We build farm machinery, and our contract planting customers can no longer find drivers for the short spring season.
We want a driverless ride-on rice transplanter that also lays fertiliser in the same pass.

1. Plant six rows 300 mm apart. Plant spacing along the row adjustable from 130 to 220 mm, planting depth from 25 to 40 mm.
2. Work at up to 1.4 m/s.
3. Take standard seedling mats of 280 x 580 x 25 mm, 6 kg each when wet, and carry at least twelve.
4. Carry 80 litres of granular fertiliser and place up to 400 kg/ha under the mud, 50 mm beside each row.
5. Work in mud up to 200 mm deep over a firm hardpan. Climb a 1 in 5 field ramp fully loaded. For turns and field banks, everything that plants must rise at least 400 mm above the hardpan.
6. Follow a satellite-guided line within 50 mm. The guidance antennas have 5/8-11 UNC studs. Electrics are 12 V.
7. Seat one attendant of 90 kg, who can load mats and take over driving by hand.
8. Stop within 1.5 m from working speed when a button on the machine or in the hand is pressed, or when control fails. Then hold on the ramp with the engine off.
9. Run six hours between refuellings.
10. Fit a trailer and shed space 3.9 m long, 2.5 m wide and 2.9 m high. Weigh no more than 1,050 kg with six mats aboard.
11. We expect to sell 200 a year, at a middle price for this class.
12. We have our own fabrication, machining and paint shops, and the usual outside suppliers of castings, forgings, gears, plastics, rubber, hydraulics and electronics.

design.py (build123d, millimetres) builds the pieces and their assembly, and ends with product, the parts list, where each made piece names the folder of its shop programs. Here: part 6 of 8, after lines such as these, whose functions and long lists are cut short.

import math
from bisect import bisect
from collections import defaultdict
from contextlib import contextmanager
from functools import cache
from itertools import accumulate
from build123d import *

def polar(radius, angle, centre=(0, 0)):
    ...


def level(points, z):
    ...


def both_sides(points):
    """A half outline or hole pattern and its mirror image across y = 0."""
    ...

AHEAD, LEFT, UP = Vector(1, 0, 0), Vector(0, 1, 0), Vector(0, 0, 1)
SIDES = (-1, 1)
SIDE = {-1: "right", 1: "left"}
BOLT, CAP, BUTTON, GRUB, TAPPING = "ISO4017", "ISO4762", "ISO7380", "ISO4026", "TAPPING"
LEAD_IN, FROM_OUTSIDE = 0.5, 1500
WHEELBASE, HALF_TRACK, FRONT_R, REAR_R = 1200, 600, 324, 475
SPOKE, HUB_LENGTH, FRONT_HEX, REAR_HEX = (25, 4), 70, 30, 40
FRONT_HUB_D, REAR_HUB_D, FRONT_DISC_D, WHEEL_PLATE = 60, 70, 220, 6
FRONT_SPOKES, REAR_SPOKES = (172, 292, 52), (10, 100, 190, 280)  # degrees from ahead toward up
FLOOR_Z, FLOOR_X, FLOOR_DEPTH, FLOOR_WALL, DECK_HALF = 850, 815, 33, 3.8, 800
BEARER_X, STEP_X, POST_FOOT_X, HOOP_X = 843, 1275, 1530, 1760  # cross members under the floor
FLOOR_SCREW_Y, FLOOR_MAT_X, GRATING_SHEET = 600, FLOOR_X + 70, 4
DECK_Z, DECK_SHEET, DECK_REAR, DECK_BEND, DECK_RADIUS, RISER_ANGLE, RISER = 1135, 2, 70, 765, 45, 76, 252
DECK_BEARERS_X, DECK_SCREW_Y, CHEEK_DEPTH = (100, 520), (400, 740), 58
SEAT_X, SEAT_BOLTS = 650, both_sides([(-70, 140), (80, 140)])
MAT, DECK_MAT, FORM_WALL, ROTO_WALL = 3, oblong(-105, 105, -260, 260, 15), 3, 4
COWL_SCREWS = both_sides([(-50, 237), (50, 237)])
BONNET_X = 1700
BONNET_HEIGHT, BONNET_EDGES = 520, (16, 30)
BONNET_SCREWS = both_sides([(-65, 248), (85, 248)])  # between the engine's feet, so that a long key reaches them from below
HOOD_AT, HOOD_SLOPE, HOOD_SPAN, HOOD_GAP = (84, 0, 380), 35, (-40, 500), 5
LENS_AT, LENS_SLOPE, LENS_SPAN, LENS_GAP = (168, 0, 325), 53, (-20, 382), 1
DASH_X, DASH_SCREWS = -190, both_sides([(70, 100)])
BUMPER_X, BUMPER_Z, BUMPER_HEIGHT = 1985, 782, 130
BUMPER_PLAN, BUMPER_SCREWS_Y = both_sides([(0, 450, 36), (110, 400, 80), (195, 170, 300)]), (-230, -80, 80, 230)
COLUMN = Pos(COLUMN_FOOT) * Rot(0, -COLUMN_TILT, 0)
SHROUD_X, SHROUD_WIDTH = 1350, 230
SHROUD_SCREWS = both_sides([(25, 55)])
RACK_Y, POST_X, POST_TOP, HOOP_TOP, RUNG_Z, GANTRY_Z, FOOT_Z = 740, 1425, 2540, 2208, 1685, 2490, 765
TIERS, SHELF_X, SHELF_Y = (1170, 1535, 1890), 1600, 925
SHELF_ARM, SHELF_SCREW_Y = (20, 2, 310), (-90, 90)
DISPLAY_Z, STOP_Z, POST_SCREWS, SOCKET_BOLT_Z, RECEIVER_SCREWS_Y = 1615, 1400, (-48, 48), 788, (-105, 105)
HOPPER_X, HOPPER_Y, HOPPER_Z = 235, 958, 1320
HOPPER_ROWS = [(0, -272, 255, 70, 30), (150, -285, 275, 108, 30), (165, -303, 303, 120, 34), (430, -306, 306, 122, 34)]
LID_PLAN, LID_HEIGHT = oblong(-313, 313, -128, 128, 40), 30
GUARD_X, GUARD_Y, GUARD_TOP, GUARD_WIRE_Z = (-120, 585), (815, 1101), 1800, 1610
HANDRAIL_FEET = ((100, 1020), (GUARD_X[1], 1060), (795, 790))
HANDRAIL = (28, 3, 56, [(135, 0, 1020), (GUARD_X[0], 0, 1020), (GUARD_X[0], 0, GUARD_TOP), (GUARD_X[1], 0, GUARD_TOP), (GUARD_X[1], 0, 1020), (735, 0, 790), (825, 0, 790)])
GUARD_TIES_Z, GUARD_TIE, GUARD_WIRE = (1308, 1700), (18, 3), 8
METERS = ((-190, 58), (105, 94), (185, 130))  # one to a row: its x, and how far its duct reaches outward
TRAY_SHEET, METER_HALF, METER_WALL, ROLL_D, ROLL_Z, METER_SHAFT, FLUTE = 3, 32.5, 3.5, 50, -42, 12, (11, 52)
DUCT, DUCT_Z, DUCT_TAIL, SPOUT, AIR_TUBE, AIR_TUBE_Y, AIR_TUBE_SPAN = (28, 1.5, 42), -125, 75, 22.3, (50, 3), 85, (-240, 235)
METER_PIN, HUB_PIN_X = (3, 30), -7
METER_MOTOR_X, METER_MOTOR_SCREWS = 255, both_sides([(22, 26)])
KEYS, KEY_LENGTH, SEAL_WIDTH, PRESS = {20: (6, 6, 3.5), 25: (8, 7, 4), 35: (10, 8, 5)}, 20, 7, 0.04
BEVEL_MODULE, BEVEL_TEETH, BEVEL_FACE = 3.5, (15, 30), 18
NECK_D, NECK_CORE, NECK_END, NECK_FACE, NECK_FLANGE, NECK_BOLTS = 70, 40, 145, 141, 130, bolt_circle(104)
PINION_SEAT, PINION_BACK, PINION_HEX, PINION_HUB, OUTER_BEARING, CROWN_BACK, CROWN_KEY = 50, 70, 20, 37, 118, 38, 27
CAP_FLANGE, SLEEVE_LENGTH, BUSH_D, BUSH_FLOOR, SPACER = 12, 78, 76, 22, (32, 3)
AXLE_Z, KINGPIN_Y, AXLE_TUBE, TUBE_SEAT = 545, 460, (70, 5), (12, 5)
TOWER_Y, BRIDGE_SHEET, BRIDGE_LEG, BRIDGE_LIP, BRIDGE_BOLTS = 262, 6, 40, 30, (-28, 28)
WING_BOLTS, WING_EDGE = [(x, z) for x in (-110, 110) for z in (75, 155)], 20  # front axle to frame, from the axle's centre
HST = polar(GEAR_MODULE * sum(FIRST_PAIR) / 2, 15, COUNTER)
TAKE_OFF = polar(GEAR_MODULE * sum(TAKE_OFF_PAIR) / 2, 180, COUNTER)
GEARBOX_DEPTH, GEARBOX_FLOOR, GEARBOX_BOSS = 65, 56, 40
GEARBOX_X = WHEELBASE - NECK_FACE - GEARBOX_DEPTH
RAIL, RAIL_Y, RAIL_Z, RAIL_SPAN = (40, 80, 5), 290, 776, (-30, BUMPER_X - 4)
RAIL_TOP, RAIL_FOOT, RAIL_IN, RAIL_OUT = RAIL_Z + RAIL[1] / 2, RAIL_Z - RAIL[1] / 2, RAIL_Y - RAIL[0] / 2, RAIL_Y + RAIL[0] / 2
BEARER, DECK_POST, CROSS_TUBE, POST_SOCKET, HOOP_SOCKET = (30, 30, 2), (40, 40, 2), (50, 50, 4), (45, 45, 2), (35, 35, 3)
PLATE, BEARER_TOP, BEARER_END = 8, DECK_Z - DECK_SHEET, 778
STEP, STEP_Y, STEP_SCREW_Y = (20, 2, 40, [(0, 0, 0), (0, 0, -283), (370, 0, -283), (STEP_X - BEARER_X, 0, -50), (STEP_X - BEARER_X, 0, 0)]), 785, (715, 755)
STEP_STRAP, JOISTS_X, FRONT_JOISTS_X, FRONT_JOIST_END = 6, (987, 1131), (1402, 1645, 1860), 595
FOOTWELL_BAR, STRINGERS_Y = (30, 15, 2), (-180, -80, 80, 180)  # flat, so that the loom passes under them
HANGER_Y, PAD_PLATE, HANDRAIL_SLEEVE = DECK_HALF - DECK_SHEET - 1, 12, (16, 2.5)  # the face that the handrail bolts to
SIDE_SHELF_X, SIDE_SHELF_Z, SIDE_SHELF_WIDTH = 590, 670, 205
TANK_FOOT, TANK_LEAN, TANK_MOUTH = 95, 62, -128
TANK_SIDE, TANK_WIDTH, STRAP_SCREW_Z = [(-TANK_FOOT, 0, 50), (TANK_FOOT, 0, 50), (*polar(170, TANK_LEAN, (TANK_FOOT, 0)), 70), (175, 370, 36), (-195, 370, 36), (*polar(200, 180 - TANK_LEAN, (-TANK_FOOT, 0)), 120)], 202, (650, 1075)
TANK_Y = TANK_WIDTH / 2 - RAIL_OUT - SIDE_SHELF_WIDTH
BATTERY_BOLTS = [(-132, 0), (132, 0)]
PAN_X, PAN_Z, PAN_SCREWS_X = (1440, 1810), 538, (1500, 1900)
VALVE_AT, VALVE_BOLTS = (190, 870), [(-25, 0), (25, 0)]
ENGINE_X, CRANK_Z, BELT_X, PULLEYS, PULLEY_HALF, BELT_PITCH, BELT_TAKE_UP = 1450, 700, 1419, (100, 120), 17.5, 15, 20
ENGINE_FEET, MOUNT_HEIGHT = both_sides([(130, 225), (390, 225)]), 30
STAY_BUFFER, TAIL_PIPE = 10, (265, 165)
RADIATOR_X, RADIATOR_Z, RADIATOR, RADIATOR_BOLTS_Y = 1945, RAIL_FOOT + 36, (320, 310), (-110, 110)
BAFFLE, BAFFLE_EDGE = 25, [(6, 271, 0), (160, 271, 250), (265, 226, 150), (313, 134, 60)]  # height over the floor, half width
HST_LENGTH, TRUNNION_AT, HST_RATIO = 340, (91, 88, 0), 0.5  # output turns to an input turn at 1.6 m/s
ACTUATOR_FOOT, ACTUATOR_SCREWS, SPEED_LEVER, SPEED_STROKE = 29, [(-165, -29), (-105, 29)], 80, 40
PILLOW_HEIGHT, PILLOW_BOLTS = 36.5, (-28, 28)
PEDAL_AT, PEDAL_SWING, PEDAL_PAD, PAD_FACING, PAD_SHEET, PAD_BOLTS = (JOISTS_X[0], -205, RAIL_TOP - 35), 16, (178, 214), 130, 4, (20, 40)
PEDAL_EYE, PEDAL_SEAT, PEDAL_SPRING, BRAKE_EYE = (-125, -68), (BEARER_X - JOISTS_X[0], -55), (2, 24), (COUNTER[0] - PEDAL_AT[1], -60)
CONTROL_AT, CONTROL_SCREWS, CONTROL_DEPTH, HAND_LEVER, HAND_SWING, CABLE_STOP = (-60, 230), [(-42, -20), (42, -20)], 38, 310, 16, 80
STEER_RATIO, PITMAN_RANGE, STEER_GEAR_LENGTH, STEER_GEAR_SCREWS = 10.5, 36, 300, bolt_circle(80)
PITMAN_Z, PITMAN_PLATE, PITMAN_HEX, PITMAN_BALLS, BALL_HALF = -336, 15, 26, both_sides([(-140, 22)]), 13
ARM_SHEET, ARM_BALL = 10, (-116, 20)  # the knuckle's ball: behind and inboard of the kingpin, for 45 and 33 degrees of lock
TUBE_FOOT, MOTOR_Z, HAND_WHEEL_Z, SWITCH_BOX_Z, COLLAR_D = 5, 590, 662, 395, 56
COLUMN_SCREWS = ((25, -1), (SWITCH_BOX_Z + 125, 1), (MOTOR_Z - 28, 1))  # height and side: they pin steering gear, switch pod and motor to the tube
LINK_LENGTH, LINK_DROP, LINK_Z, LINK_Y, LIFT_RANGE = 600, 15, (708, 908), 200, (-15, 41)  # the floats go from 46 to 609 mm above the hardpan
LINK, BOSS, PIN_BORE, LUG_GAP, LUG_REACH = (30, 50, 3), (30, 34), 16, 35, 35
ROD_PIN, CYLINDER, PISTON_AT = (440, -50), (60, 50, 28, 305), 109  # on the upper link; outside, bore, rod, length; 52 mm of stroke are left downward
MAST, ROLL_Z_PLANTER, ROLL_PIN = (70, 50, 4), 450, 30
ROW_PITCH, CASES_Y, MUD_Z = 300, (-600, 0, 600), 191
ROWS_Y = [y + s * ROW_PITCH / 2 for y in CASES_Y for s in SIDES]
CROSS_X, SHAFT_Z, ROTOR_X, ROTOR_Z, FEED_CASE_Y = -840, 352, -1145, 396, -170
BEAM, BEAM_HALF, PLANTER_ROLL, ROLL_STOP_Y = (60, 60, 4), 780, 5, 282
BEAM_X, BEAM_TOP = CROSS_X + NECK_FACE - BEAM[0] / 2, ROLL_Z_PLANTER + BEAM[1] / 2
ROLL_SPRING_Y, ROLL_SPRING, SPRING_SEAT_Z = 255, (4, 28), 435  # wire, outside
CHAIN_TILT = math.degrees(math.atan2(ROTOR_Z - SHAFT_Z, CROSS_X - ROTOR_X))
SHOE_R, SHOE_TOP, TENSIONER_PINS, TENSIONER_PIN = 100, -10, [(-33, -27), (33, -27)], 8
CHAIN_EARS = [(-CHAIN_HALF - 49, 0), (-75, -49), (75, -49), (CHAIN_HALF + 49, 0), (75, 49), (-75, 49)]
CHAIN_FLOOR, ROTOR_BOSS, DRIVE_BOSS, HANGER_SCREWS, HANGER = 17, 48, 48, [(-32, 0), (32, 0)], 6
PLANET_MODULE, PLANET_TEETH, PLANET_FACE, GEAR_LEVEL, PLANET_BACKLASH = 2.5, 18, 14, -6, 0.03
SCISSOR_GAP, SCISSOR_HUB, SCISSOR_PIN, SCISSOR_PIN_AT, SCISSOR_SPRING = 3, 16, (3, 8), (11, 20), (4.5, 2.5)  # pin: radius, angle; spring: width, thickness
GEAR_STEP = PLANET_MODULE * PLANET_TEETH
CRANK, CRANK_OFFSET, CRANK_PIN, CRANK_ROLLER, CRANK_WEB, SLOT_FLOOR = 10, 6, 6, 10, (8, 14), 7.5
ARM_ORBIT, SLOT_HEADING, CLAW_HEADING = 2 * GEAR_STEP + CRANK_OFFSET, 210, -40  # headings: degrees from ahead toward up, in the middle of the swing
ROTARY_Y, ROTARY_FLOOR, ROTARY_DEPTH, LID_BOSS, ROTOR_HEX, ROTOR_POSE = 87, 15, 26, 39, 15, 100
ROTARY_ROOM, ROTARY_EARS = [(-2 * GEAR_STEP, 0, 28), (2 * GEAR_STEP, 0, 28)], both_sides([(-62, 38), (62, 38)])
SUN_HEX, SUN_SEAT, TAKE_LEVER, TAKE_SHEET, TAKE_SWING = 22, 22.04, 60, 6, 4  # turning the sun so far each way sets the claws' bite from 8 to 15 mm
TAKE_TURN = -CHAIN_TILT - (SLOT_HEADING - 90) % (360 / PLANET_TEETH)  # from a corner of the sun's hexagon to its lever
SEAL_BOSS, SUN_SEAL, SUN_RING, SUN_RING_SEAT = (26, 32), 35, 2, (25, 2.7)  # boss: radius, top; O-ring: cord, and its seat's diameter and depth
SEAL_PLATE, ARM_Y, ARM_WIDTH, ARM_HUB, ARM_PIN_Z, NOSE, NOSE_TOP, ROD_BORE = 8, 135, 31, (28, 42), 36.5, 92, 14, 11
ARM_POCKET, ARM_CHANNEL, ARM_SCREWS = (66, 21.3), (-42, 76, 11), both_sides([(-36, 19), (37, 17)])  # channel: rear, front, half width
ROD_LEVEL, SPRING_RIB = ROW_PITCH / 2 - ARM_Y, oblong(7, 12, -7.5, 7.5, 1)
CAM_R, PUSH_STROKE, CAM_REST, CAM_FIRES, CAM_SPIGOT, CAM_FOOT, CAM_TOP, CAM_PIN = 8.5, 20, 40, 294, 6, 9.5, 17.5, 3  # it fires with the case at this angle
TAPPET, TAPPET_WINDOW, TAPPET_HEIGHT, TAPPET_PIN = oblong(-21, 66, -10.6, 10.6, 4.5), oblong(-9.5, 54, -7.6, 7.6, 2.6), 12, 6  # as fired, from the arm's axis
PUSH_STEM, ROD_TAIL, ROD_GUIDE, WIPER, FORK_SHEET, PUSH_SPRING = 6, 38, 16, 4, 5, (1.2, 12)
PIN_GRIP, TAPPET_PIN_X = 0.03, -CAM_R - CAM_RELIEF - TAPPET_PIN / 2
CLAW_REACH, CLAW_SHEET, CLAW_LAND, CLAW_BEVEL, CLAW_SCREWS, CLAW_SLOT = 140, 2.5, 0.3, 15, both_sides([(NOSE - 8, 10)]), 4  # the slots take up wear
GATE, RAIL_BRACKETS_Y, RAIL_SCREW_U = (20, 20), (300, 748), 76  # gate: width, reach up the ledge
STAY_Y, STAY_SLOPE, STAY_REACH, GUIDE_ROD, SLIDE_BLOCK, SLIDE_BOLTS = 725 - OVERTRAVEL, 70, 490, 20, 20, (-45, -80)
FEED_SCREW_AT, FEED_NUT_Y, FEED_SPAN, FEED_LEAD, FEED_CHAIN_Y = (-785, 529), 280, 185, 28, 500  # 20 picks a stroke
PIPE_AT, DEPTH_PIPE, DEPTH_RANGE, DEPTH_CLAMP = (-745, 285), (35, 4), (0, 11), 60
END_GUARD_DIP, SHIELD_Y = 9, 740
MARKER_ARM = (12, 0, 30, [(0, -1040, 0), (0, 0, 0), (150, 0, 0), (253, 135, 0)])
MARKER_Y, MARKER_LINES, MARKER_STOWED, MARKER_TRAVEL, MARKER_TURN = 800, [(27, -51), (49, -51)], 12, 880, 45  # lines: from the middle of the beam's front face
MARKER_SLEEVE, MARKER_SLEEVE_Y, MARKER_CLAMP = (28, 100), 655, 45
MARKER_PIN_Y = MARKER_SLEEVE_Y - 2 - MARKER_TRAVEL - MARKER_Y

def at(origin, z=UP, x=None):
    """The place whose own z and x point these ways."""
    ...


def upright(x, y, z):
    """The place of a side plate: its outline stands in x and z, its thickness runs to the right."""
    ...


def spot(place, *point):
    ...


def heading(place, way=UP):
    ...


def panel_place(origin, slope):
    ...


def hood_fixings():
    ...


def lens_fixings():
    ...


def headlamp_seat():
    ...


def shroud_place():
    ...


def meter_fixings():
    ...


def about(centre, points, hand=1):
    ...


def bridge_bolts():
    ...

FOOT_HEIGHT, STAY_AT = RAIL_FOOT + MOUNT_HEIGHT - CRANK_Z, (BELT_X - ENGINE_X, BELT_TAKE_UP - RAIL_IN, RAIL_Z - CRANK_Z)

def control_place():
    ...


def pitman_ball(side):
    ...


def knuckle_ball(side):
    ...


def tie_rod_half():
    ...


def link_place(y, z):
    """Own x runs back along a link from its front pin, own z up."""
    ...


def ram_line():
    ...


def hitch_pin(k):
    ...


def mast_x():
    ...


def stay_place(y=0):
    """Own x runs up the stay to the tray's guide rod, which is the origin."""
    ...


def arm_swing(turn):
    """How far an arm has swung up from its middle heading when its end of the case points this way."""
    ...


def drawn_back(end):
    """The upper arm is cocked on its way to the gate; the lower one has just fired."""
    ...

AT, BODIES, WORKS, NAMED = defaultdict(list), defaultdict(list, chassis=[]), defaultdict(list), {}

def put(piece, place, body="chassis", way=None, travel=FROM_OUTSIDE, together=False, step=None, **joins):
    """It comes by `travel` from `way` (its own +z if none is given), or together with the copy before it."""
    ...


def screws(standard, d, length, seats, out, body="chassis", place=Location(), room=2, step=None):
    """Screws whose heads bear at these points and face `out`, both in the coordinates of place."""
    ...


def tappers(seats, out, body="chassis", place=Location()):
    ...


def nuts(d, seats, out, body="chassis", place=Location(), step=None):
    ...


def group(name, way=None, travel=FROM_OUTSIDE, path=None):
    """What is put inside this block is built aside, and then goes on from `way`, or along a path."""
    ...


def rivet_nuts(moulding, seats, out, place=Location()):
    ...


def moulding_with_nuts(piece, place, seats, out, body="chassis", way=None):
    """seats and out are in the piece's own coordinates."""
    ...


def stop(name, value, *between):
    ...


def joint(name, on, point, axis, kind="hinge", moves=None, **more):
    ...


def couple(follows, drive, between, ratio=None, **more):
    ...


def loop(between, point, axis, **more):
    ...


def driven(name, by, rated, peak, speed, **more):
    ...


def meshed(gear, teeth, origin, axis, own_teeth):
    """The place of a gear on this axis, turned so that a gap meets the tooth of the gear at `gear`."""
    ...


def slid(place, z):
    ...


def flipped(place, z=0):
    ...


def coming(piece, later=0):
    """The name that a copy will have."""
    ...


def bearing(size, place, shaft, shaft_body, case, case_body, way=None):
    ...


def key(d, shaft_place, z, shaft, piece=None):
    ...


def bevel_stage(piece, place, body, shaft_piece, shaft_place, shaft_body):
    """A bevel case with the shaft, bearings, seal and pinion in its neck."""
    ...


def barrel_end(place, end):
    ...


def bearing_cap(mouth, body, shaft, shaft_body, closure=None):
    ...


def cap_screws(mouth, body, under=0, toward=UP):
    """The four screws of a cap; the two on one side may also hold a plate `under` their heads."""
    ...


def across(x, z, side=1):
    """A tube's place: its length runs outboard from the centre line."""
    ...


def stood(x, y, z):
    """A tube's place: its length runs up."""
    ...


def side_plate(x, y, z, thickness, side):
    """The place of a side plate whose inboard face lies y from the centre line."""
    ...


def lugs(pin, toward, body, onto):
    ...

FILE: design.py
def actuator_place():
    return at((GEARBOX_X + GEARBOX_DEPTH + TRUNNION_AT[0], RAIL_IN - ACTUATOR_FOOT, AXLE_Z + HST[1] + SPEED_LEVER), LEFT)


def side_shelf_place(side):
    return at((SIDE_SHELF_X, side * (RAIL_OUT + SIDE_SHELF_WIDTH / 2), SIDE_SHELF_Z), UP, AHEAD * side)


def fit_frame():
    """The frame is MAG welded in a fixture, powder coated, and lowered on to the axles."""
    floor_level, tube_x = RAIL_TOP + BEARER[1] / 2, LUG_REACH + CROSS_TUBE[0] / 2
    with group("frame", UP):
        bearer = put("Floor bearer", across(BEARER_X, floor_level))
        rails = [put("Frame rail", Pos(0, side * RAIL_Y, RAIL_Z), way=-UP, weld=bearer) for side in SIDES]
        towers = [put("Tower plate", side_plate(0, TOWER_Y, AXLE_Z, PLATE, side), way=-AHEAD, weld=rail) for side, rail in zip(SIDES, rails)]
        posts = [put("Deck post", stood(DECK_BEARERS_X[1], side * RAIL_Y, RAIL_TOP), way=UP, weld=rail) for side, rail in zip(SIDES, rails)]
        for z, ys in zip(LINK_Z, ((-LINK_Y, 0, LINK_Y), (0,))):
            tube = put("Link cross tube", across(tube_x, z), way=-AHEAD, weld=towers)
            for y in ys:
                lugs(Vector(0, y, z), -AHEAD, "chassis", tube)
        deck_bearers = [put("Deck bearer", across(x, BEARER_TOP - BEARER[1] / 2), weld=under) for x, under in zip(DECK_BEARERS_X, (towers, posts))]
        put("Steering plate", COLUMN, weld=rails)
        put("Radiator bearer", across(RADIATOR_X, RAIL_FOOT + 21), weld=rails)
        joists = [put("Floor joist", across(x, floor_level), weld=rails) for x in JOISTS_X]
        footwell_level = RAIL_TOP + BEARER[1] - FOOTWELL_BAR[1] / 2
        stringers = [put("Footwell stringer", Pos(0, y, footwell_level), weld=joists[-1]) for y in STRINGERS_Y]
        footwell = put("Footwell joist", across(FRONT_JOISTS_X[0], footwell_level), weld=stringers)
        lugs(Vector(PEDAL_AT), -UP, "chassis", joists[0])
        face = put("Bumper plate", at((RAIL_SPAN[1], 0, BUMPER_Z), AHEAD), weld=rails)
        put("Sight boss", at((RAIL_SPAN[1], 0, BUMPER_Z), -AHEAD), way=UP, weld=face)
        put("Actuator plate", slid(actuator_place(), ACTUATOR_FOOT - PLATE), way=-LEFT, travel=100, weld=rails[1])
        put("Cable stop", at(spot(actuator_place(), CABLE_STOP, 0, 0), AHEAD, -LEFT), way=-LEFT, travel=100, weld=rails[1])
        for side, rail in zip(SIDES, rails):
            out = LEFT * side
            put("Axle hanger", side_plate(WHEELBASE, KINGPIN_Y - NECK_FACE - CAP_FLANGE - PLATE, AXLE_Z, PLATE, side), way=-UP, weld=rail)
            put("Step outrigger", across(STEP_X, floor_level, side), weld=rail)
            for name, x in (("Post", POST_FOOT_X), ("Hoop", HOOP_X)):
                put(f"{name} socket", stood(x, side * RACK_Y, FOOT_Z), way=out, weld=put(f"{name} outrigger", across(x, floor_level, side), weld=rail))
            for x in FRONT_JOISTS_X:
                put("Front joist", across(x, floor_level, side), weld=[rail, footwell] if x == FRONT_JOISTS_X[0] else rail)
            for piece, (x, z), deck_bearer in zip(("Handrail hanger", "Handrail stay"), HANDRAIL_FEET, deck_bearers):
                put(piece, side_plate(x, HANGER_Y - PLATE, z, PLATE, side), way=out, weld=deck_bearer)
            x, z = HANDRAIL_FEET[-1]
            put("Handrail pad", side_plate(x, HANGER_Y - PAD_PLATE, z, PAD_PLATE, side), way=out, weld=put("Handrail stub", across(x, z, side), way=-UP, weld=rail))
            put("Side shelf", slid(side_shelf_place(side), -3), way=-UP, weld=rail)
        for end in SIDES:
            put("Tank chock", side_shelf_place(-1) * at((end * TANK_FOOT, -30 * end, 0), LEFT * -end, AHEAD * end), way=UP, travel=200, weld="Side shelf-1")
        for x, y in ENGINE_FEET:
            put("Engine lug", at((ENGINE_X + x, y, RAIL_FOOT), -UP, LEFT * y), weld=rails[y > 0])
        fit_actuator()
        fit_pedal(joists[1])
    for side in SIDES:
        screws(CAP, 8, 25, [(x, side * (TOWER_Y + PLATE), AXLE_Z + z) for x, z in bridge_bolts()], LEFT * side)
        nuts(8, [(x, side * (TOWER_Y - BRIDGE_SHEET), AXLE_Z + z) for x, z in bridge_bolts()], LEFT * -side)
        face = KINGPIN_Y - NECK_FACE
        screws(CAP, 12, 40, [(WHEELBASE + x, side * face, AXLE_Z + z) for x, z in WING_BOLTS], LEFT * side)
        nuts(12, [(WHEELBASE + x, side * (face - CAP_FLANGE - PLATE), AXLE_Z + z) for x, z in WING_BOLTS], LEFT * -side)
    pillow_place = at((tube_x, TAKE_OFF[0], AXLE_Z + TAKE_OFF[1]), AHEAD)
    put("Pillow block", pillow_place, way=-AHEAD)
    put("Pillow insert", slid(pillow_place, -17), "take off shaft", together=True, press="Take off shaft-1")
    screws(BOLT, 10, 60, [(y, PILLOW_HEIGHT + CROSS_TUBE[1], 0) for y in PILLOW_BOLTS], LEFT, place=pillow_place)
    moulding_with_nuts("Bumper", Pos(BUMPER_X, 0, BUMPER_Z), [(0, y, 0) for y in BUMPER_SCREWS_Y], -AHEAD, way=AHEAD)
    screws(BUTTON, 6, 16, [(RAIL_SPAN[1], y, BUMPER_Z) for y in BUMPER_SCREWS_Y], -AHEAD)


def fit_engine():
    crank, pump = at((ENGINE_X, 0, CRANK_Z), AHEAD), at(NAMED["hst"].position, AHEAD)
    key(25, pump, BELT_X - pump.position.X, "Hydrostat input-1")
    large = put("Hydrostat pulley", slid(pump, BELT_X - pump.position.X), "hydrostat input", travel=60, press="Hydrostat input-1")
    feet = about((ENGINE_X, 0), ENGINE_FEET)
    for k, foot in enumerate(level(feet, RAIL_FOOT)):
        put("Engine mount", Pos(foot), together=k > 0)
    screws(BOLT, 10, 20, level(feet, RAIL_FOOT - PLATE), -UP)
    with group("engine", path=[(0, 0, 20), (20, 0, 0), (0, 0, FROM_OUTSIDE)]):
        engine = put("Engine", Pos(crank.position))
        shaft = put("Crankshaft", crank, "crankshaft", together=True)
        key(25, crank, BELT_X - ENGINE_X, shaft)
        small = put("Engine pulley", slid(crank, BELT_X - ENGINE_X), "crankshaft", -AHEAD, press=shaft)
    screws(BOLT, 10, 25, level(feet, CRANK_Z + FOOT_HEIGHT + 12), UP)
    for side in SIDES:
        belt = put("Drive belt", slid(crank, BELT_X - ENGINE_X + side * BELT_PITCH / 2), step={"in_place": "wound"})
    stay = upright(BELT_X, -RAIL_OUT, RAIL_Z)  # a draw bolt in the belts' plane tensions them and takes their pull off the rubber mounts
    put("Stay buffer", stay, travel=100)
    put("Large washer", slid(stay, STAY_BUFFER), travel=100)
    screws(BOLT, 10, 100, [(0, 0, STAY_BUFFER + 3)], UP, place=stay)
    put("Radiator", Pos(RADIATOR_X, 0, RADIATOR_Z))
    screws(BOLT, 8, 40, [(RADIATOR_X, y, RAIL_FOOT + 6) for y in RADIATOR_BOLTS_Y], -UP)
    joint("hydrostat input", "chassis", pump.position, AHEAD)
    joint("crankshaft", "chassis", crank.position, AHEAD)
    couple("hydrostat input", "hydrostat output", ["Hydrostat input-1", "Hydrostat output-1"], 1 / HST_RATIO, unit=True)
    couple("crankshaft", "hydrostat input", [small, large], belt=belt)
    driven("right rear wheel", [engine, shaft], 1500, 1950, 200, brake=True)  # all four wheels together: the hydrostat's 50 N m at relief through 44:1, 4.1 kN of pull

    place = upright(SIDE_SHELF_X, TANK_Y, SIDE_SHELF_Z)
    tank = put("Fuel tank", place)
    mouth = Pos(spot(place, TANK_MOUTH, TANK_SIDE[3][1], 0))
    put("Filler cap", mouth, press=put("Ribbed grommet", mouth, press=tank))
    put("Tank strap", at((DECK_BEARERS_X[1], -RAIL_OUT, SIDE_SHELF_Z + TANK_SIDE[3][1]), UP, -LEFT), way=-LEFT, travel=200)
    tappers([(DECK_BEARERS_X[1], -RAIL_OUT - 2, STRAP_SCREW_Z[1])], -LEFT)
    screws(BUTTON, 6, 16, [(DECK_BEARERS_X[1], -RAIL_OUT - SIDE_SHELF_WIDTH - 2, STRAP_SCREW_Z[0])], -LEFT)
    nuts(6, [(DECK_BEARERS_X[1], 3 - RAIL_OUT - SIDE_SHELF_WIDTH, STRAP_SCREW_Z[0])], LEFT)
    put("Battery", side_shelf_place(1), way=LEFT)
    screws(CAP, 8, 25, level(BATTERY_BOLTS, 10), UP, place=side_shelf_place(1))
    nuts(8, level(BATTERY_BOLTS, -3), -UP, place=side_shelf_place(1))


def fit_belly_pan():
    with group("belly pan", -UP):
        sheet = put("Belly pan", Pos(PAN_X[1], 0, PAN_Z))
        for side in SIDES:
            put("Pan cheek", side_plate(PAN_X[1], RAIL_OUT, PAN_Z, 3, side), way=LEFT * side, weld=sheet)
    for side in SIDES:
        screws(BUTTON, 5, 12, [(x, side * (RAIL_OUT + 3), RAIL_Z) for x in PAN_SCREWS_X], LEFT * side)


def end_bolt(place, body):
    put("Large washer", place, body, travel=200)
    screws(BOLT, 10, 20, [(0, 0, 3)], UP, body, place, 180)


def fit_steering():
    axis = heading(COLUMN)
    put("Steering gear", COLUMN, way=-axis)
    gear_in = put("Steering input", COLUMN, "steering", together=True)
    gear_out = put("Steering output", COLUMN, "pitman arm", together=True)
    screws(CAP, 8, 25, level(STEER_GEAR_SCREWS, PLATE), UP, place=COLUMN)
    put("Pitman arm", slid(COLUMN, PITMAN_Z), "pitman arm", -axis)
    end_bolt(flipped(COLUMN, PITMAN_Z), "pitman arm")
    joint("steering", "chassis", COLUMN.position, axis, range=[-PITMAN_RANGE * STEER_RATIO, PITMAN_RANGE * STEER_RATIO])
    joint("pitman arm", "chassis", spot(COLUMN, 0, 0, -STEER_GEAR_LENGTH), axis)
    couple("pitman arm", "steering", [gear_out, gear_in], 1 / STEER_RATIO, unit=True)
    for side in SIDES:
        name, knuckle, inner, outer = f"{SIDE[side]} tie rod", f"{SIDE[side]} knuckle", pitman_ball(side).position, knuckle_ball(side)
        with group(name, path=[(0, 60 * side, 0), (-110, 0, 0), (0, 0, -400)]):
            put("Tie rod", at((inner + outer) / 2, outer - inner), name)
            for ball, other, body in ((pitman_ball(side), outer, "pitman arm"), (Pos(outer), inner, knuckle)):
                out = (ball.position - other).normalized()
                with group(f"{coming('Rod end')} with nut", out):
                    put("Rod end", at(ball.position, UP, -out), name)
                    put("Rod end ball", ball, body, together=True)
                    put("Jam nut", slid(at((inner + outer) / 2, out), tie_rod_half()), name, -out)
        screws(CAP, 12, 40, [(0, 0, -BALL_HALF)], -UP, "pitman arm", pitman_ball(side))
        screws(CAP, 12, 50, [outer + UP * BALL_HALF], UP, knuckle)
        nuts(12, [outer - UP * (BALL_HALF + ARM_SHEET)], -UP, knuckle)
        joint(name, "pitman arm", inner, UP, "ball", range={"tilt": [-15, 15], "lean": [-15, 15], "turn": [-50, 50]})
        loop([name, knuckle], outer, UP, type="ball")


def fit_actuator():
    """Without power, and while the pedal is down, its clutch lets go and the hydrostat springs to neutral."""
    place, ram = actuator_place(), "speed actuator"
    case = put("Actuator", place, way=-LEFT, travel=100)
    driven(ram, [case, put("Actuator rod", at(place.position, -LEFT), ram, together=True)], 200, 300, 60)
    screws(CAP, 6, 16, level(ACTUATOR_SCREWS, 11), -UP, place=place)
    joint(ram, "chassis", place.position, AHEAD, "slide", range=[-SPEED_STROKE, SPEED_STROKE])
    joint("speed lever", "chassis", AT["Speed lever"][0].position, -LEFT)
    loop(["speed lever", ram], place.position - LEFT * 19, -LEFT, type="slot", along=tuple(UP))


def pedal_point(x, z):
    return Vector(PEDAL_AT) + Vector(x, 0, z)


def fit_pedal(joist):
    """A wire from its tail lifts the brake's lever: 200 N on the pad give 110 N m on the cam."""
    name, pivot, foot, head = "brake pedal", upright(*PEDAL_AT), pedal_point(*PEDAL_SEAT), pedal_point(PEDAL_SEAT[0], LUG_REACH)
    screw, = tappers([head], -UP)  # its head locates the spring
    with group(name, -UP):
        arm = put("Pedal arm", slid(pivot, -PLATE / 2), name)
        put("Link boss", pivot, name, weld=arm)
        WORKS["springs"].append({"copy": put("Pedal spring", Pos(foot), name), "from": [name, tuple(foot)], "to": ["chassis", tuple(head)]})
    pinned(pivot.position, "chassis", -UP)
    joint(name, "chassis", PEDAL_AT, LEFT, range=[0, PEDAL_SWING])
    joint("brake lever", "chassis", AT["Brake lever"][0].position, -AHEAD)
    couple("brake lever", name, None, -PEDAL_EYE[0] / BRAKE_EYE[0], cable=True)
    stop(name, 0, arm, joist)
    stop(name, PEDAL_SWING, arm, screw)


def fit_hand_controls():
    pad = at(pedal_point(*PEDAL_PAD), slope(PAD_FACING), LEFT)
    put("Pedal pad", pad, "brake pedal", travel=80)
    screws(CAP, 6, 20, [(PLATE / 2 + PAD_SHEET, 0, -depth) for depth in PAD_BOLTS], AHEAD, "brake pedal", pad)
    nuts(6, [(-PLATE / 2, 0, -depth) for depth in PAD_BOLTS], -AHEAD, "brake pedal", pad)
    put("Speed control", control_place())
    put("Hand lever", control_place(), "hand lever", together=True)
    screws(BUTTON, 6, 16, level(CONTROL_SCREWS, 3), UP, place=control_place())
    put("Lever knob", Pos(spot(control_place(), 0, HAND_LEVER, CONTROL_DEPTH + 10)), "hand lever", travel=40)
    joint("hand lever", "chassis", control_place().position, LEFT)
    couple("hand lever", "speed actuator", None, HAND_SWING / SPEED_STROKE, cable=True)


def pinned(point, body, clip_from=UP):
    grip = LUG_GAP + 2 * PLATE
    place = at(point + LEFT * (grip / 2 if point.Y <= 0 else -grip / 2), LEFT if point.Y <= 0 else -LEFT, -clip_from)
    put("Clevis clip", slid(place, -grip - 1.42), body, clip_from, snap=put("Clevis pin", place, body, travel=70))

def fit_lift():
    def link(y, z, body, **joins):
        place = link_place(y, z)
        tube = put("Lift link", place, body, **joins)
        for x in (0, LINK_LENGTH):
            put("Link boss", place * at((x, 0, 0), LEFT), body, travel=60, weld=tube)
        return tube

    (base, eye), lower, upper = ram_line(), hitch_pin(0), hitch_pin(1)
    with group("upper link", -AHEAD):
        tube = link(0, LINK_Z[1], "upper link")
        for side in SIDES:
            put("Ram lug", link_place(0, LINK_Z[1]) * side_plate(ROD_PIN[0], LINK[0] / 2, ROD_PIN[1], 10, side), "upper link", LEFT * -side, weld=tube)
    along = (eye - base).normalized()
    barrel = put("Lift cylinder", at(base, LEFT, along), "lift cylinder", step={"path": [(-62, 0, -50), (0, 0, -600)]})
    ram = put("Lift ram", at(eye, LEFT, along), "lift ram", together=True)
    with group("lower links", -AHEAD):
        tubes = [link(side * LINK_Y, LINK_Z[0], "lower links") for side in SIDES]
        put("Link brace", link_place(0, LINK_Z[0]) * across(LINK_LENGTH - 110, 0), "lower links", weld=tubes)
    with group("hitch", -AHEAD):
        mast = put("Hitch mast", stood(mast_x(), 0, ROLL_Z_PLANTER), "hitch")
        lugs(upper, AHEAD, "hitch", mast)
        for side in SIDES:
            lugs(lower + LEFT * (side * LINK_Y), AHEAD, "hitch", put("Hitch arm", across(mast_x(), lower.Z, side), "hitch", LEFT * side, weld=mast))
        NAMED["roll"] = pivot = at((BEAM_X + BEAM[0] / 2 + 6.2, 0, ROLL_Z_PLANTER), AHEAD)
        boss = put("Roll boss", pivot, "hitch", weld=mast)
        put("Roll bush", flipped(pivot, 20), "hitch", press=boss)
        put("Roll bush", slid(pivot, 68), "hitch", press=boss)
        screws(BOLT, 8, 20, [(mast_x(), side * ROLL_SPRING_Y, lower.Z - CROSS_TUBE[1] / 2) for side in SIDES], -UP, "hitch")  # their heads locate the roll springs
    for point, body in ((base, "chassis"), (eye, "upper link"), (Vector(0, 0, LINK_Z[1]), "chassis"), (upper, "hitch"),
                        *[(p + LEFT * (side * LINK_Y), body) for p, body in ((base, "chassis"), (lower, "hitch")) for side in SIDES]):
        pinned(point, body)
    NAMED["valve"] = valve = upright(VALVE_AT[0], TOWER_Y, VALVE_AT[1])
    put("Lift valve", valve, travel=50)
    screws(BOLT, 8, 20, level(VALVE_BOLTS, -PLATE), -UP, place=valve)
    joint("lift", "chassis", base, LEFT, moves="lower links", range=list(LIFT_RANGE), after={"planter roll": 0})
    joint("upper link", "chassis", (0, 0, LINK_Z[1]), LEFT)
    joint("hitch", "lower links", lower, LEFT)
    joint("lift cylinder", "chassis", base, LEFT)
    joint("lift ram", "lift cylinder", eye, along, "slide", range=[-54, 131])
    loop(["upper link", "hitch"], upper, LEFT)
    loop(["lift ram", "upper link"], eye, LEFT)
    driven("lift", [barrel, ram], 2700, 3600, 17, brake=True)  # 90 and 120 bar on a lever of 154 mm at the least


def deck_place():
    return Pos(DECK_BEND, 0, BEARER_TOP)


def riser_place():
    """On the middle of the riser's outer face; own x runs down it."""
    return deck_place() * Pos(0, 0, -DECK_RADIUS) * Rot(0, RISER_ANGLE, 0) * Pos(RISER / 2, 0, DECK_RADIUS + DECK_SHEET)


def fit_decks():
    nose = Pos(BONNET_X, 0, FLOOR_Z + 0.1)
    with group("floor", UP):
        floor = put("Floor", Pos(FLOOR_X, 0, FLOOR_Z - FLOOR_DEPTH))
        put("Floor mat", Pos(FLOOR_MAT_X, 0, FLOOR_Z), glue=floor)
        shroud = moulding_with_nuts("Column shroud", shroud_place(), [(x, 0, y) for x, y in SHROUD_SCREWS], -LEFT, way=UP)
        rivet_nuts(shroud, level(CONTROL_SCREWS, 0), UP, control_place())
        screws(BUTTON, 6, 16, level(about((SHROUD_X, 0), SHROUD_SCREWS), FLOOR_Z - FLOOR_WALL), -UP)
    fit_hand_controls()
    put("Radiator baffle", at((RADIATOR_X - BAFFLE / 2, 0, FLOOR_Z), AHEAD, UP), way=UP, glue="Radiator-1")
    with group("bonnet", UP):
        bonnet, dash = put("Bonnet", nose), nose * Pos(DASH_X, 0, BONNET_HEIGHT)
        rivet_nuts(bonnet, level(DASH_SCREWS, 0), UP, dash)
        put("Instrument panel", dash)
        screws(BUTTON, 6, 20, level(DASH_SCREWS, 8), UP, place=dash)
        rivet_nuts(bonnet, level(BONNET_SCREWS, 0), -UP, nose)
        for gap, fixings in ((LENS_GAP, lens_fixings()), (HOOD_GAP, hood_fixings())):
            for point, normal in fixings:
                rivet_nuts(bonnet, [point - normal * (FORM_WALL + gap + 0.1)], normal, nose)
        lamp = nose * at(*headlamp_seat())
        put("Headlamp", lamp, press=put("Ribbed grommet", slid(lamp, -1), press=bonnet))
        shared = hood_fixings()[1:3]  # these two screws hold hood and lens
        for piece, place, pad, seats in (("Lamp lens", panel_place(LENS_AT, LENS_SLOPE), "Lens washer", ((HOOD_GAP, shared, -1), (LENS_GAP, lens_fixings(), -1), (LENS_GAP, shared, 1))),
                                         ("Hood", panel_place(HOOD_AT, HOOD_SLOPE), "Hood buffer", ((HOOD_GAP, hood_fixings()[::3], -1),))):
            with group(f"padded {piece.lower()}", heading(place)):
                cover = put(piece, nose * place)
                for gap, fixings, side in seats:
                    for point, normal in fixings:
                        put(pad, nose * slid(at(point, normal), -FORM_WALL - gap), way=normal * side, travel=30, glue=cover)
        for point, normal in lens_fixings():
            screws(BUTTON, 6, 20, [point], normal, place=nose)
        for point, normal in hood_fixings():
            put("Thumb screw", nose * at(point, normal), travel=25)
    screws(BUTTON, 6, 16, level(about((BONNET_X, 0), BONNET_SCREWS), FLOOR_Z - FLOOR_WALL), -UP, room=350)
    tappers([(x, side * FLOOR_SCREW_Y, FLOOR_Z) for x in (STEP_X, POST_FOOT_X, HOOP_X) for side in SIDES], UP)
    for side in SIDES:
        with group(f"{SIDE[side]} step", -UP):
            tread = put("Step tread", Pos(BEARER_X + 188, side * (STEP_Y + 25), RAIL_TOP - STEP_STRAP + STEP[3][1][2] + STEP[0] / 2))
            hoop = put("Step hoop", Pos(BEARER_X, side * STEP_Y, RAIL_TOP - STEP_STRAP), way=-UP, weld=tread)
            brace = put(f"{SIDE[side].capitalize()} step brace", AT["Step hoop"][-1], way=LEFT * -side, weld=hoop)
            for x, onto in ((BEARER_X, hoop), (STEP_X, [hoop, brace])):
                put("Step strap", at((x, side * STEP_Y, RAIL_TOP - STEP_STRAP), UP, LEFT * side), weld=onto)
        put("Step grating", at((FLOOR_X, 0, FLOOR_Z + GRATING_SHEET * (side < 0)), UP * side), way=UP)
        seats = [(x, side * y) for x in (BEARER_X, STEP_X) for y in STEP_SCREW_Y]
        screws(BOLT, 8, 60, level(seats, FLOOR_Z + GRATING_SHEET), UP)
        nuts(8, level(seats, RAIL_TOP - STEP_STRAP), -UP)
    with group("rear deck", UP):
        deck = put("Rear deck", deck_place())
        for side in SIDES:
            put("Deck cheek", side_plate(DECK_BEND, DECK_HALF - DECK_SHEET, DECK_Z, DECK_SHEET, side), way=LEFT * side, weld=deck)
        for side in SIDES:
            put("Deck mat", Pos(DECK_BEND - 105, side * 525, DECK_Z), glue=deck)
            put("Deck mat", riser_place() * Pos(-20, side * 525, 0), glue=deck)
        fit_controller()
        put("Seat cowl", riser_place())
        tappers(level(COWL_SCREWS, FORM_WALL), UP, place=riser_place())
        put("Seat", Pos(SEAT_X, 0, DECK_Z))
        screws(CAP, 8, 16, level(about((SEAT_X, 0), SEAT_BOLTS), BEARER_TOP), -UP)
    tappers(level(both_sides([(x, y) for x in DECK_BEARERS_X for y in DECK_SCREW_Y]), DECK_Z), UP)

    with group("steering shaft", heading(COLUMN)):
        shaft = put("Steering shaft", COLUMN, "steering", press="Steering input-1")
        for z in (-20, MOTOR_Z + 45, HAND_WHEEL_Z + 17):
            key(20, COLUMN, z, shaft)
    put("Column tube", slid(COLUMN, TUBE_FOOT))
    put("Switch pod", slid(COLUMN, SWITCH_BOX_Z))
    motor = put("Steering motor", slid(COLUMN, MOTOR_Z))
    driven("steering", [motor, put("Steering rotor", slid(COLUMN, MOTOR_Z), "steering", together=True, press=shaft)], 10, 18, 600)
    for z, side in COLUMN_SCREWS:
        screws(BUTTON, 5, 16, [(side * COLLAR_D / 2, 0, z)], AHEAD * side, place=COLUMN, room=84 if side > 0 else 484)
    put("Hand wheel", slid(COLUMN, HAND_WHEEL_Z), "steering", press=shaft)
    end_bolt(slid(COLUMN, HAND_WHEEL_Z + 35), "steering")


def fit_wheels():
    for end, x, radius, root, angles in (("Front", WHEELBASE, FRONT_R, FRONT_HUB_D / 2, FRONT_SPOKES), ("Rear", 0, REAR_R, REAR_HUB_D / 2, REAR_SPOKES)):
        for side in SIDES:
            body, out = f"{SIDE[side]} {end.lower()} wheel", LEFT * side
            place = at((x, side * HALF_TRACK, radius), out)
            with group(body, out):
                boss = put(f"{end} hub", at(place.position, out, heading(NAMED[body], AHEAD)), body)
                put("Hub end plate", slid(place, HUB_LENGTH / 2), body, weld=boss)
                if end == "Front":
                    web = put("Front wheel disc", slid(place, SPOKE[0] / 2), body, weld=boss)
                else:
                    web = put("Rear wheel star", slid(place, -SPOKE[0] / 2 - WHEEL_PLATE), body, weld=boss)
                spokes = [put(f"{end} spoke", place * at(polar(root, a), polar(1, a), UP), body, weld=[boss, web]) for a in angles]
                hoop = put(f"{end} rim", place, body, weld=spokes)
                NAMED[body + " tyre"] = put(f"{end} tyre", place, body, step={"in_place": "poured"}, overmould=hoop)
            screws(BOLT, 12, 30, [(0, 0, HUB_LENGTH / 2 + 5)], UP, body, place)


def fit_fertiliser():
    for side in SIDES:
        name, out = SIDE[side], LEFT * side
        base = Pos(HOPPER_X, side * HOPPER_Y, HOPPER_Z)
        under, rolls = slid(base, -TRAY_SHEET), f"{name} meter"
        axis = under * at((0, 0, ROLL_Z), AHEAD)
        with group(f"{name} applicator", out):
            tray = put("Hopper tray", under)
            ties = [put("Guard tie", at((x, side * GUARD_Y[0], GUARD_TIES_Z[0]), out), way=-UP, weld=tray) for x in GUARD_X]
            hoops = [put(piece, Pos(0, side * y, 0), way=out * way, weld=ties) for piece, y, way in zip(("Handrail", "Hopper guard"), GUARD_Y, SIDES)]
            for x in GUARD_X:
                put("Guard tie", at((x, side * GUARD_Y[0], GUARD_TIES_Z[1]), out), weld=hoops)
            for x, z in HANDRAIL_FEET:
                put("Handrail sleeve", at((x, side * HANGER_Y, z), out), way=-out, weld=hoops[0])
            put("Guard wire", at((GUARD_X[0], side * GUARD_Y[1], GUARD_WIRE_Z), AHEAD), weld=hoops[1])
            with group(rolls, -UP):
                shaft, housings = put("Meter shaft", axis, rolls), []
                for x, _ in METERS:
                    housings.append(put("Meter housing", under * Pos(x, 0, 0), way=AHEAD))
                    roll = put("Metering roll", flipped(axis, x), rolls, AHEAD, press=shaft)
                    put("Meter pin", under * Pos(x, 0, ROLL_Z), rolls, press=[roll, shaft])
                motor = put("Meter motor", under * Pos(METER_MOTOR_X, 0, 0), way=AHEAD)
                sleeve = put("Meter motor hub", slid(axis, METER_MOTOR_X), rolls, together=True)
                put("Meter pin", under * Pos(METER_MOTOR_X + HUB_PIN_X, 0, ROLL_Z), rolls, press=[sleeve, shaft])
                driven(rolls, [motor, sleeve], 5, 10, 240)  # 34 cc a turn and row: 450 kg a hectare at 1.6 m/s
            screws(BUTTON, 5, 12, level(about((METER_MOTOR_X, 0), METER_MOTOR_SCREWS), 0), UP, place=base)
            hopper = moulding_with_nuts("Hopper", base, level(meter_fixings(), 0), -UP)
            screws(BUTTON, 6, 20, level(meter_fixings(), 0.5 - METER_WALL), -UP, place=under)
            air = under * at((0, -side * AIR_TUBE_Y, DUCT_Z), AHEAD, out)
            ducts = [put(piece, under * at((x, 0, DUCT_Z), UP * side), way=-UP, glue=housing) for piece, (x, _), housing in zip(("Short duct", "Middle duct", "Long duct"), METERS, housings)]
            for (x, _), pipe in zip(METERS, ducts):
                put("Drain plug", under * at((x, 0, DUCT_Z), -UP), press=pipe)
            tube = put("Air tube", air, way=-out, glue=ducts)
            put("Air tube plug", slid(air, AIR_TUBE_SPAN[0]), way=-AHEAD, press=tube)
            put("Blower", at(spot(air, 0, 0, AIR_TUBE_SPAN[1]), AHEAD, -UP), press=tube)  # its band clip grips the tube
            put("Hopper lid", slid(base, HOPPER_ROWS[-1][0] + FORM_WALL - LID_HEIGHT), rests=hopper)
        screws(BOLT, 10, 60, [(x, side * (GUARD_Y[0] + HANDRAIL[0] / 2), z) for x, z in HANDRAIL_FEET], out)
        nuts(10, [(x, side * (HANGER_Y - PLATE), z) for x, z in HANDRAIL_FEET[:2]], -out)
        joint(rolls, "chassis", axis.position, AHEAD)


def fit_racks():
    with group("racks and gantry", UP):
        gantry = put("Gantry bar", at((POST_X, 0, GANTRY_Z), LEFT, UP))
        for side in SIDES:
            name, out = SIDE[side].capitalize(), LEFT * side
            with group(f"{SIDE[side]} rack", out):
                post = put(f"{name} rack post", Pos(POST_X, side * RACK_Y, FOOT_Z), weld=gantry)
                rung = put("Rack rung", at((POST_X, side * RACK_Y, RUNG_Z), AHEAD), weld=post)
                hoop = put(f"{name} rack hoop", Pos(HOOP_X, side * RACK_Y, FOOT_Z), way=AHEAD, weld=[post, rung])
                for x, leg in ((POST_X, post), (HOOP_X, hoop)):
                    for z in TIERS:
                        put("Shelf arm", at((x, side * RACK_Y, z - SHELF_ARM[0] / 2), out, UP), weld=leg)
                top = at((POST_X, side * RACK_Y, POST_TOP), UP, out)
                put("Antenna plate", top, weld=[post, put("Antenna sleeve", top, weld=gantry)])
    for x, socket, standard, length in ((POST_FOOT_X, POST_SOCKET, BOLT, 60), (HOOP_X, HOOP_SOCKET, CAP, 50)):
        screws(standard, 8, length, [(x + socket[0] / 2, side * RACK_Y, SOCKET_BOLT_Z) for side in SIDES], AHEAD)
        nuts(8, [(x - socket[0] / 2, side * RACK_Y, SOCKET_BOLT_Z) for side in SIDES], -AHEAD)
    for z in TIERS:
        for side in SIDES:
            put("Shelf", Pos(SHELF_X, side * SHELF_Y, z), way=LEFT * side)
            tappers([(x, side * SHELF_Y + y, z + FORM_WALL) for x in (POST_X, HOOP_X) for y in SHELF_SCREW_Y], UP)
    fit_guidance()


def slope(angle):
    """The way that rises by this angle from straight ahead."""
    x, z = polar(1, angle)
    return Vector(x, 0, z)


def fit_planter_frame():
    front = BEAM_X + BEAM[0] / 2
    beam = put("Planter beam", across(BEAM_X, ROLL_Z_PLANTER), "planter")
    put("Roll pin", at((front, 0, ROLL_Z_PLANTER), AHEAD), "planter", weld=beam)
    put("Feed case plate", at((front, FEED_CASE_Y, SHAFT_Z), AHEAD), "planter", weld=beam)
    put("Chain guard", upright(CROSS_X, FEED_CHAIN_Y + 18, SHAFT_Z), "planter", -AHEAD, weld=beam)
    for side in SIDES:
        out = LEFT * side
        for y in CASES_Y:
            put("Case hanger", Pos(0, y, 0) * side_plate(CROSS_X, DRIVE_BOSS, SHAFT_Z, HANGER, side), "planter", -UP, weld=beam)
        for y in RAIL_BRACKETS_Y:
            put(f"{SIDE[side].capitalize()} rail bracket", at((PIPE_AT[0], side * y, PIPE_AT[1]), out), "planter", -UP, weld=beam)
        end = put("Beam end plate", side_plate(BEAM_X, BEAM_HALF, ROLL_Z_PLANTER, PLATE, side), "planter", out, weld=beam)
        put("End guard", at((BEAM_X, side * (BEAM_HALF + PLATE), ROLL_Z_PLANTER), slope(90 + END_GUARD_DIP) * side), "planter", out, weld=end)
        put("Tray stay", stay_place(side * STAY_Y), "planter", UP, weld=beam)
        horn = put("Roll stop", side_plate(front, ROLL_STOP_Y, ROLL_Z_PLANTER, PLATE, side), "planter", AHEAD, weld=beam)
        stop("planter roll", side * PLANTER_ROLL, horn, f"Hitch arm-{1 + (side > 0)}")
        put("Spring seat", Pos(mast_x(), side * ROLL_SPRING_Y, SPRING_SEAT_Z - PLATE), "planter", AHEAD, weld=beam)
        carriers = [put(piece, side_plate(front, y, ROLL_Z_PLANTER, sheet, side), "planter", AHEAD, weld=beam) for piece, y, sheet in (("Marker bracket", MARKER_SLEEVE_Y + 5, HANGER), ("Mud shield", SHIELD_Y, 3))]
        put("Marker sleeve", marker_line(side, MARKER_SLEEVE_Y), "planter", weld=carriers)
    screws(BOLT, 8, 20, [(mast_x(), side * ROLL_SPRING_Y, SPRING_SEAT_Z) for side in SIDES], UP, "planter")


def marker_line(side, y):
    x, z = MARKER_LINES[side > 0]
    return at((BEAM_X + BEAM[0] / 2 + x, side * y, ROLL_Z_PLANTER + z), LEFT * side)


def fit_marker(side):
    name, out, (*_, knee, tip) = f"{SIDE[side]} marker", LEFT * side, MARKER_ARM[3]
    body, sleeve, place = name + " arm", f"Marker sleeve-{1 + (side > 0)}", at(marker_line(side, MARKER_Y).position, slope(90 + MARKER_STOWED) * side)
    axle = place * at(tip, Vector(tip) - Vector(knee))

    def collar(seat, way=None):
        copy = put("Marker collar", seat, body, way)
        screws(GRUB, 6, 8, [(14, 0, 5.5)], AHEAD, body, seat)
        return copy

    with group(name, out):
        arm = put("Marker arm", place, body)
        inner = collar(marker_line(side, MARKER_SLEEVE_Y + MARKER_SLEEVE[1]), -out)
        collar(slid(axle, -34.4))
        put("Marker wheel", slid(axle, -23.2), name)
        collar(slid(axle, -13))
    pin = put("Marker pin", place * at((-10, MARKER_PIN_Y, 0), AHEAD), body, travel=30, press=arm)
    clamp = put("Marker screw", marker_line(side, MARKER_SLEEVE_Y + MARKER_CLAMP) * at((MARKER_ARM[0] / 2 + 16, 0, 0), AHEAD, UP), "planter", travel=20)
    joint(body, "planter", marker_line(side, MARKER_SLEEVE_Y + MARKER_CLAMP).position, out, "turn-slide", range={"slide": [0, MARKER_TRAVEL], "turn": sorted([0, side * MARKER_TURN])}, holds_by=[clamp, arm])
    stop(body + ".slide", 0, inner, sleeve)
    stop(body + ".slide", MARKER_TRAVEL, pin, sleeve)
    joint(name, body, spot(axle, 0, 0, -18), heading(axle))


def fit_planting_arm(name, place, side, end, shaft, cam):
    pusher, back, (_, wall, _) = name + " push rod", drawn_back(end), ARM_CHANNEL
    line = lambda x: place * at((x, 0, ROD_LEVEL), AHEAD, LEFT * -side)
    seat, out = SPRING_RIB[1][0], heading(place)
    with group(name, out, 60):
        arm = put(f"{SIDE[side].capitalize()} planting arm", place, name)
        put("Rod guide", line(wall), name, press=arm)
        put("Rod wiper", line(NOSE - WIPER), name, press=arm)
        buffer = put("Push buffer", flipped(line(wall)), name, -out, glue=arm)
        with group(name + " tappet", -out):
            tappet = put("Tappet", place * Pos(-back, 0, ROD_LEVEL - TAPPET_HEIGHT / 2), pusher)
            pin = put("Tappet pin", flipped(place * Pos(TAPPET_PIN_X - back, 0, ROD_LEVEL + TAPPET_HEIGHT / 2)), pusher, press=tappet)
        spring = put("Upper push spring" if end > 0 else "Lower push spring", line(seat), name, -out)
        with group(pusher, heading(place, AHEAD)):
            put("Push fork", line(CLAW_REACH - back - FORK_SHEET), pusher, weld=put("Push rod", line(-back), pusher, press=tappet))
        claw = place * at((0, -side * NOSE_TOP, ROD_LEVEL), LEFT * -side)
        put("Claw", claw, name)
        screws(BUTTON, 5, 12, level(CLAW_SCREWS, CLAW_SHEET), UP, name, claw)
    screws(CAP, 4, 40, level(ARM_SCREWS, ARM_WIDTH), UP, name, place)
    across_hub = Vector(polar(1, -side * (SLOT_HEADING - CLAW_HEADING)))
    put("Pin 4x28", place * slid(at((0, 0, ARM_PIN_Z), across_hub), -ARM_HUB[0] / 2), name, travel=40, press=[arm, shaft])
    joint(pusher, name, line(NOSE).position, heading(place, AHEAD), "slide", range=[back - PUSH_STROKE, back])
    stop(pusher, back, tappet, buffer)
    WORKS["followers"].append({"joint": pusher, "between": [pin, cam], "toward": 1})
    WORKS["springs"].append({"copy": spring, "from": [name, tuple(line(seat).position)], "to": [pusher, tuple(line(TAPPET_WINDOW[1][0] - back).position)]})


def fit_rotary_unit(y, side, rotor):
    """Sun, two idlers and two slotted planets, whose cranks swing the arms while the case turns."""
    out, row_name = LEFT * side, f"row {ROWS_Y.index(y + side * ROW_PITCH / 2) + 1}"
    outer = at((ROTOR_X, y + side * ROTARY_Y, ROTOR_Z), out, slope(ROTOR_POSE))
    inner, ends = flipped(outer), {1: f"{row_name} upper", -1: f"{row_name} lower"}
    planets = {end: at(spot(outer, end * 2 * GEAR_STEP, 0, GEAR_LEVEL), out, slope(SLOT_HEADING - 90)) for end in ends}
    idlers = {end: meshed(planets[end], PLANET_TEETH, spot(outer, end * GEAR_STEP, 0, GEAR_LEVEL), out, PLANET_TEETH) for end in ends}
    cranks, arms = ({end: at(spot(outer, end * ARM_ORBIT, 0, 0), out, slope(middle + arm_swing(ROTOR_POSE + 180 * (end < 0)))) for end in ends} for middle in (SLOT_HEADING, CLAW_HEADING))
    clocked = slope(-CHAIN_TILT - TAKE_TURN)
    spread = Rot(0, 0, -math.degrees(2 * PLANET_BACKLASH / PLANET_TEETH))
    put("Sun ring", at((ROTOR_X, y + side * (ROTOR_BOSS - SUN_RING_SEAT[1] + SUN_RING / 2), ROTOR_Z), out), "planter", travel=100)
    with group(row_name, out, 100):
        case, shafts = put("Rotary case", inner, rotor), {}
        bearing(6905, slid(inner, ROTARY_FLOOR), coming("Sun gear"), "planter", case, rotor, out)
        sun = put("Sun gear", at(spot(outer, 0, 0, GEAR_LEVEL), out, clocked), "planter")
        put("Sun seal", slid(inner, SEAL_BOSS[1] - SEAL_WIDTH), rotor, press=case)
        put("Take lever", at((ROTOR_X, y + side * ROTOR_BOSS + TAKE_SHEET * (side > 0), ROTOR_Z), -LEFT, clocked), "planter", -out, press=sun)
        for end, name in ends.items():
            put("Idler pin", outer * Pos(end * GEAR_STEP, 0, -ROTARY_DEPTH), rotor, press=case)
            put("Planet pin", outer * Pos(end * 2 * GEAR_STEP, 0, -ROTARY_DEPTH), rotor, press=case)
            with group(name + " idler", out):
                for piece, place in (("Scissor gear", flipped(idlers[end]) * spread), ("Idler gear", idlers[end] * spread)):
                    with group(coming(piece) + " with pin", out):
                        idler = put(piece, place, name + " idler")
                        put("Pin 3x8", flipped(place * Pos(*polar(*SCISSOR_PIN_AT), PLANET_FACE / 2)), name + " idler", press=idler)
                    if piece == "Scissor gear":
                        put("Scissor spring", idlers[end], name + " idler")
            planet = put("Planet gear", planets[end], name + " planet")
            for part, place in (("idler", idlers[end]), ("planet", planets[end]), ("arm", slid(arms[end], ROTARY_DEPTH))):
                joint(f"{name} {part}", rotor, place.position, LEFT)
            couple(name + " idler", rotor, [idler, sun], 1)
            couple(name + " planet", name + " idler", [planet, idler], -1)
            loop([name + " planet", name + " arm"], spot(cranks[end], CRANK, 0, CRANK_WEB[0] - 3), LEFT, type="slot", along=tuple(slope(SLOT_HEADING)))
        with group(row_name + " lid", out):
            lid = put("Rotary lid", outer, rotor)
            for end, name in ends.items():
                bearing(6901, slid(cranks[end], ROTARY_FLOOR), coming("Planet shaft"), name + " arm", lid, rotor, -out)
                with group(name + " crank", -out):
                    shafts[end] = put("Planet shaft", cranks[end], name + " arm")
                    put("Crank pin", flipped(cranks[end] * Pos(CRANK, 0, CRANK_WEB[1])), name + " arm", press=shafts[end])
                    put("Crank roller", flipped(cranks[end] * Pos(CRANK, 0, CRANK_WEB[0] - 0.2)), name + " arm")
                bearing(6901, flipped(cranks[end], LID_BOSS - CAM_SPIGOT), shafts[end], name + " arm", lid, rotor, out)
        screws(CAP, 5, 20, level(ROTARY_EARS, 10), UP, rotor, inner)
        for end, name in ends.items():
            cam_place = at(spot(arms[end], 0, 0, LID_BOSS), out, slope(ROTOR_POSE) * end)
            with group(name + " cam", out):
                cover = put("Seal plate", slid(arms[end], ARM_Y - SEAL_PLATE - ROTARY_Y), name + " arm")
                put("Seal 25x40", flipped(arms[end], ARM_Y - ROTARY_Y - 0.5), name + " arm", press=cover)
                cam = put(f"{SIDE[side].capitalize()} push cam", cam_place, rotor, press=lid)
            put("Pin 3x8", cam_place * at((8, 0, -CAM_SPIGOT / 2), AHEAD), rotor, travel=40, press=[lid, cam])
            fit_planting_arm(name + " arm", slid(arms[end], ARM_Y - ROTARY_Y), side, end, shafts[end], cam)
    screws(BOLT, 8, 20, [Vector(ROTOR_X, y + side * (ROTOR_BOSS + TAKE_SHEET), ROTOR_Z) + slope(-CHAIN_TILT) * TAKE_LEVER], out, "planter")
    put("Rotor washer", slid(outer, ROTARY_DEPTH), rotor, travel=30)
    screws(CAP, 8, 16, [(0, 0, ROTARY_DEPTH + 2)], UP, rotor, outer)


def fit_chain_case(y, cross_place, cross_shaft):
    """It slides on along the cross shaft from the nearer end, one half after the other."""
    rotor, come = f"rotor {CASES_Y.index(y) + 1}", 1 if y > FEED_CASE_Y else -1
    drive, rotor_place = Vector(CROSS_X, y, SHAFT_Z), at((ROTOR_X, y, ROTOR_Z), LEFT, slope(ROTOR_POSE))
    places, shaft = {s: at((drive + rotor_place.position) / 2, LEFT * s, slope(-CHAIN_TILT) * -s) for s in SIDES}, coming("Rotor shaft")

    def half(side):
        case = put(f"{SIDE[side].capitalize()} chain case", places[side], "planter")
        for centre, on, body in ((rotor_place.position, shaft, rotor), (drive, cross_shaft, "planter cross shaft")):
            bearing(6205, slid(at(centre, LEFT * side), CHAIN_FLOOR), on, body, case, "planter", LEFT * -side)
        put("End plug 40" if side * y == CASES_Y[-1] else "Seal 25x40", slid(at(drive, LEFT * side), DRIVE_BOSS - SEAL_WIDTH), "planter", press=case)
        return case

    with group(rotor + " first half", LEFT * come):
        case = half(-come)
        for point in TENSIONER_PINS:
            put("Tensioner pin", places[come] * Pos(*point, -22.5), "planter", press=case)
        put("Tensioner box", places[come], "planter")
        put("Chain guide", places[come], "planter", together=True)
    driver = put("Safety sprocket", slid(cross_place, y), "planter cross shaft", LEFT * come, press=[cross_shaft, key(25, cross_place, y, cross_shaft)])
    with group(rotor, LEFT * come):
        put("Rotor shaft", rotor_place, rotor)
        key(25, rotor_place, 0, shaft)
        follower = put("Sprocket", rotor_place, rotor, press=shaft)
    chain = put("Planting chain", places[-1], "planter", step={"in_place": "wound"})
    with group(rotor + " second half", LEFT * come):
        half(come)
    screws(CAP, 6, 20, level(CHAIN_EARS, 10), UP, "planter", places[1])
    joint(rotor, "planter", rotor_place.position, LEFT)
    couple(rotor, "planter cross shaft", [follower, driver], 1, belt=chain)
    return rotor


def fit_planting_drive():
    centre = Vector(CROSS_X, FEED_CASE_Y, SHAFT_Z)
    place, pinion_place = at(centre, LEFT), at(centre, AHEAD, cardan_axes()[-1])
    _, _, pinion = bevel_stage("Bevel case", place, "planter", "Input shaft", pinion_place, "planter input")
    crown_place = meshed(pinion_place, BEVEL_TEETH[0], centre, -LEFT, BEVEL_TEETH[1])
    cross_place = at((CROSS_X, 0, SHAFT_Z), LEFT, heading(crown_place, AHEAD))
    with group("planter cross shaft", -LEFT):
        shaft = put("Planter cross shaft", cross_place, "planter cross shaft")
        crown = put("Feed crown gear", crown_place, "planter cross shaft", press=[shaft, key(25, crown_place, CROWN_KEY, shaft)])
    for side in SIDES:
        with group(f"{SIDE[side]} feed case cap", LEFT * side):
            bearing_cap(barrel_end(place, side), "planter", shaft, "planter cross shaft", "Seal 25x40")
        cap_screws(barrel_end(place, side), "planter")
    joint("planter input", "planter", centre, AHEAD)
    joint("planter cross shaft", "planter", centre, LEFT)
    couple("planter cross shaft", "planter input", [crown, pinion], BEVEL_TEETH[0] / BEVEL_TEETH[1])
    for y in CASES_Y:
        rotor = fit_chain_case(y, cross_place, shaft)
        for side in SIDES:
            fit_rotary_unit(y, side, rotor)
        if y == 0:
            key(25, cross_place, FEED_CHAIN_Y, shaft)
            NAMED["feed sprocket"] = put("Feed drive sprocket", slid(cross_place, FEED_CHAIN_Y), "planter cross shaft")
            screws(GRUB, 6, 8, [(-20.5, 0, FEED_CHAIN_Y - 8)], -AHEAD, "planter cross shaft", cross_place)
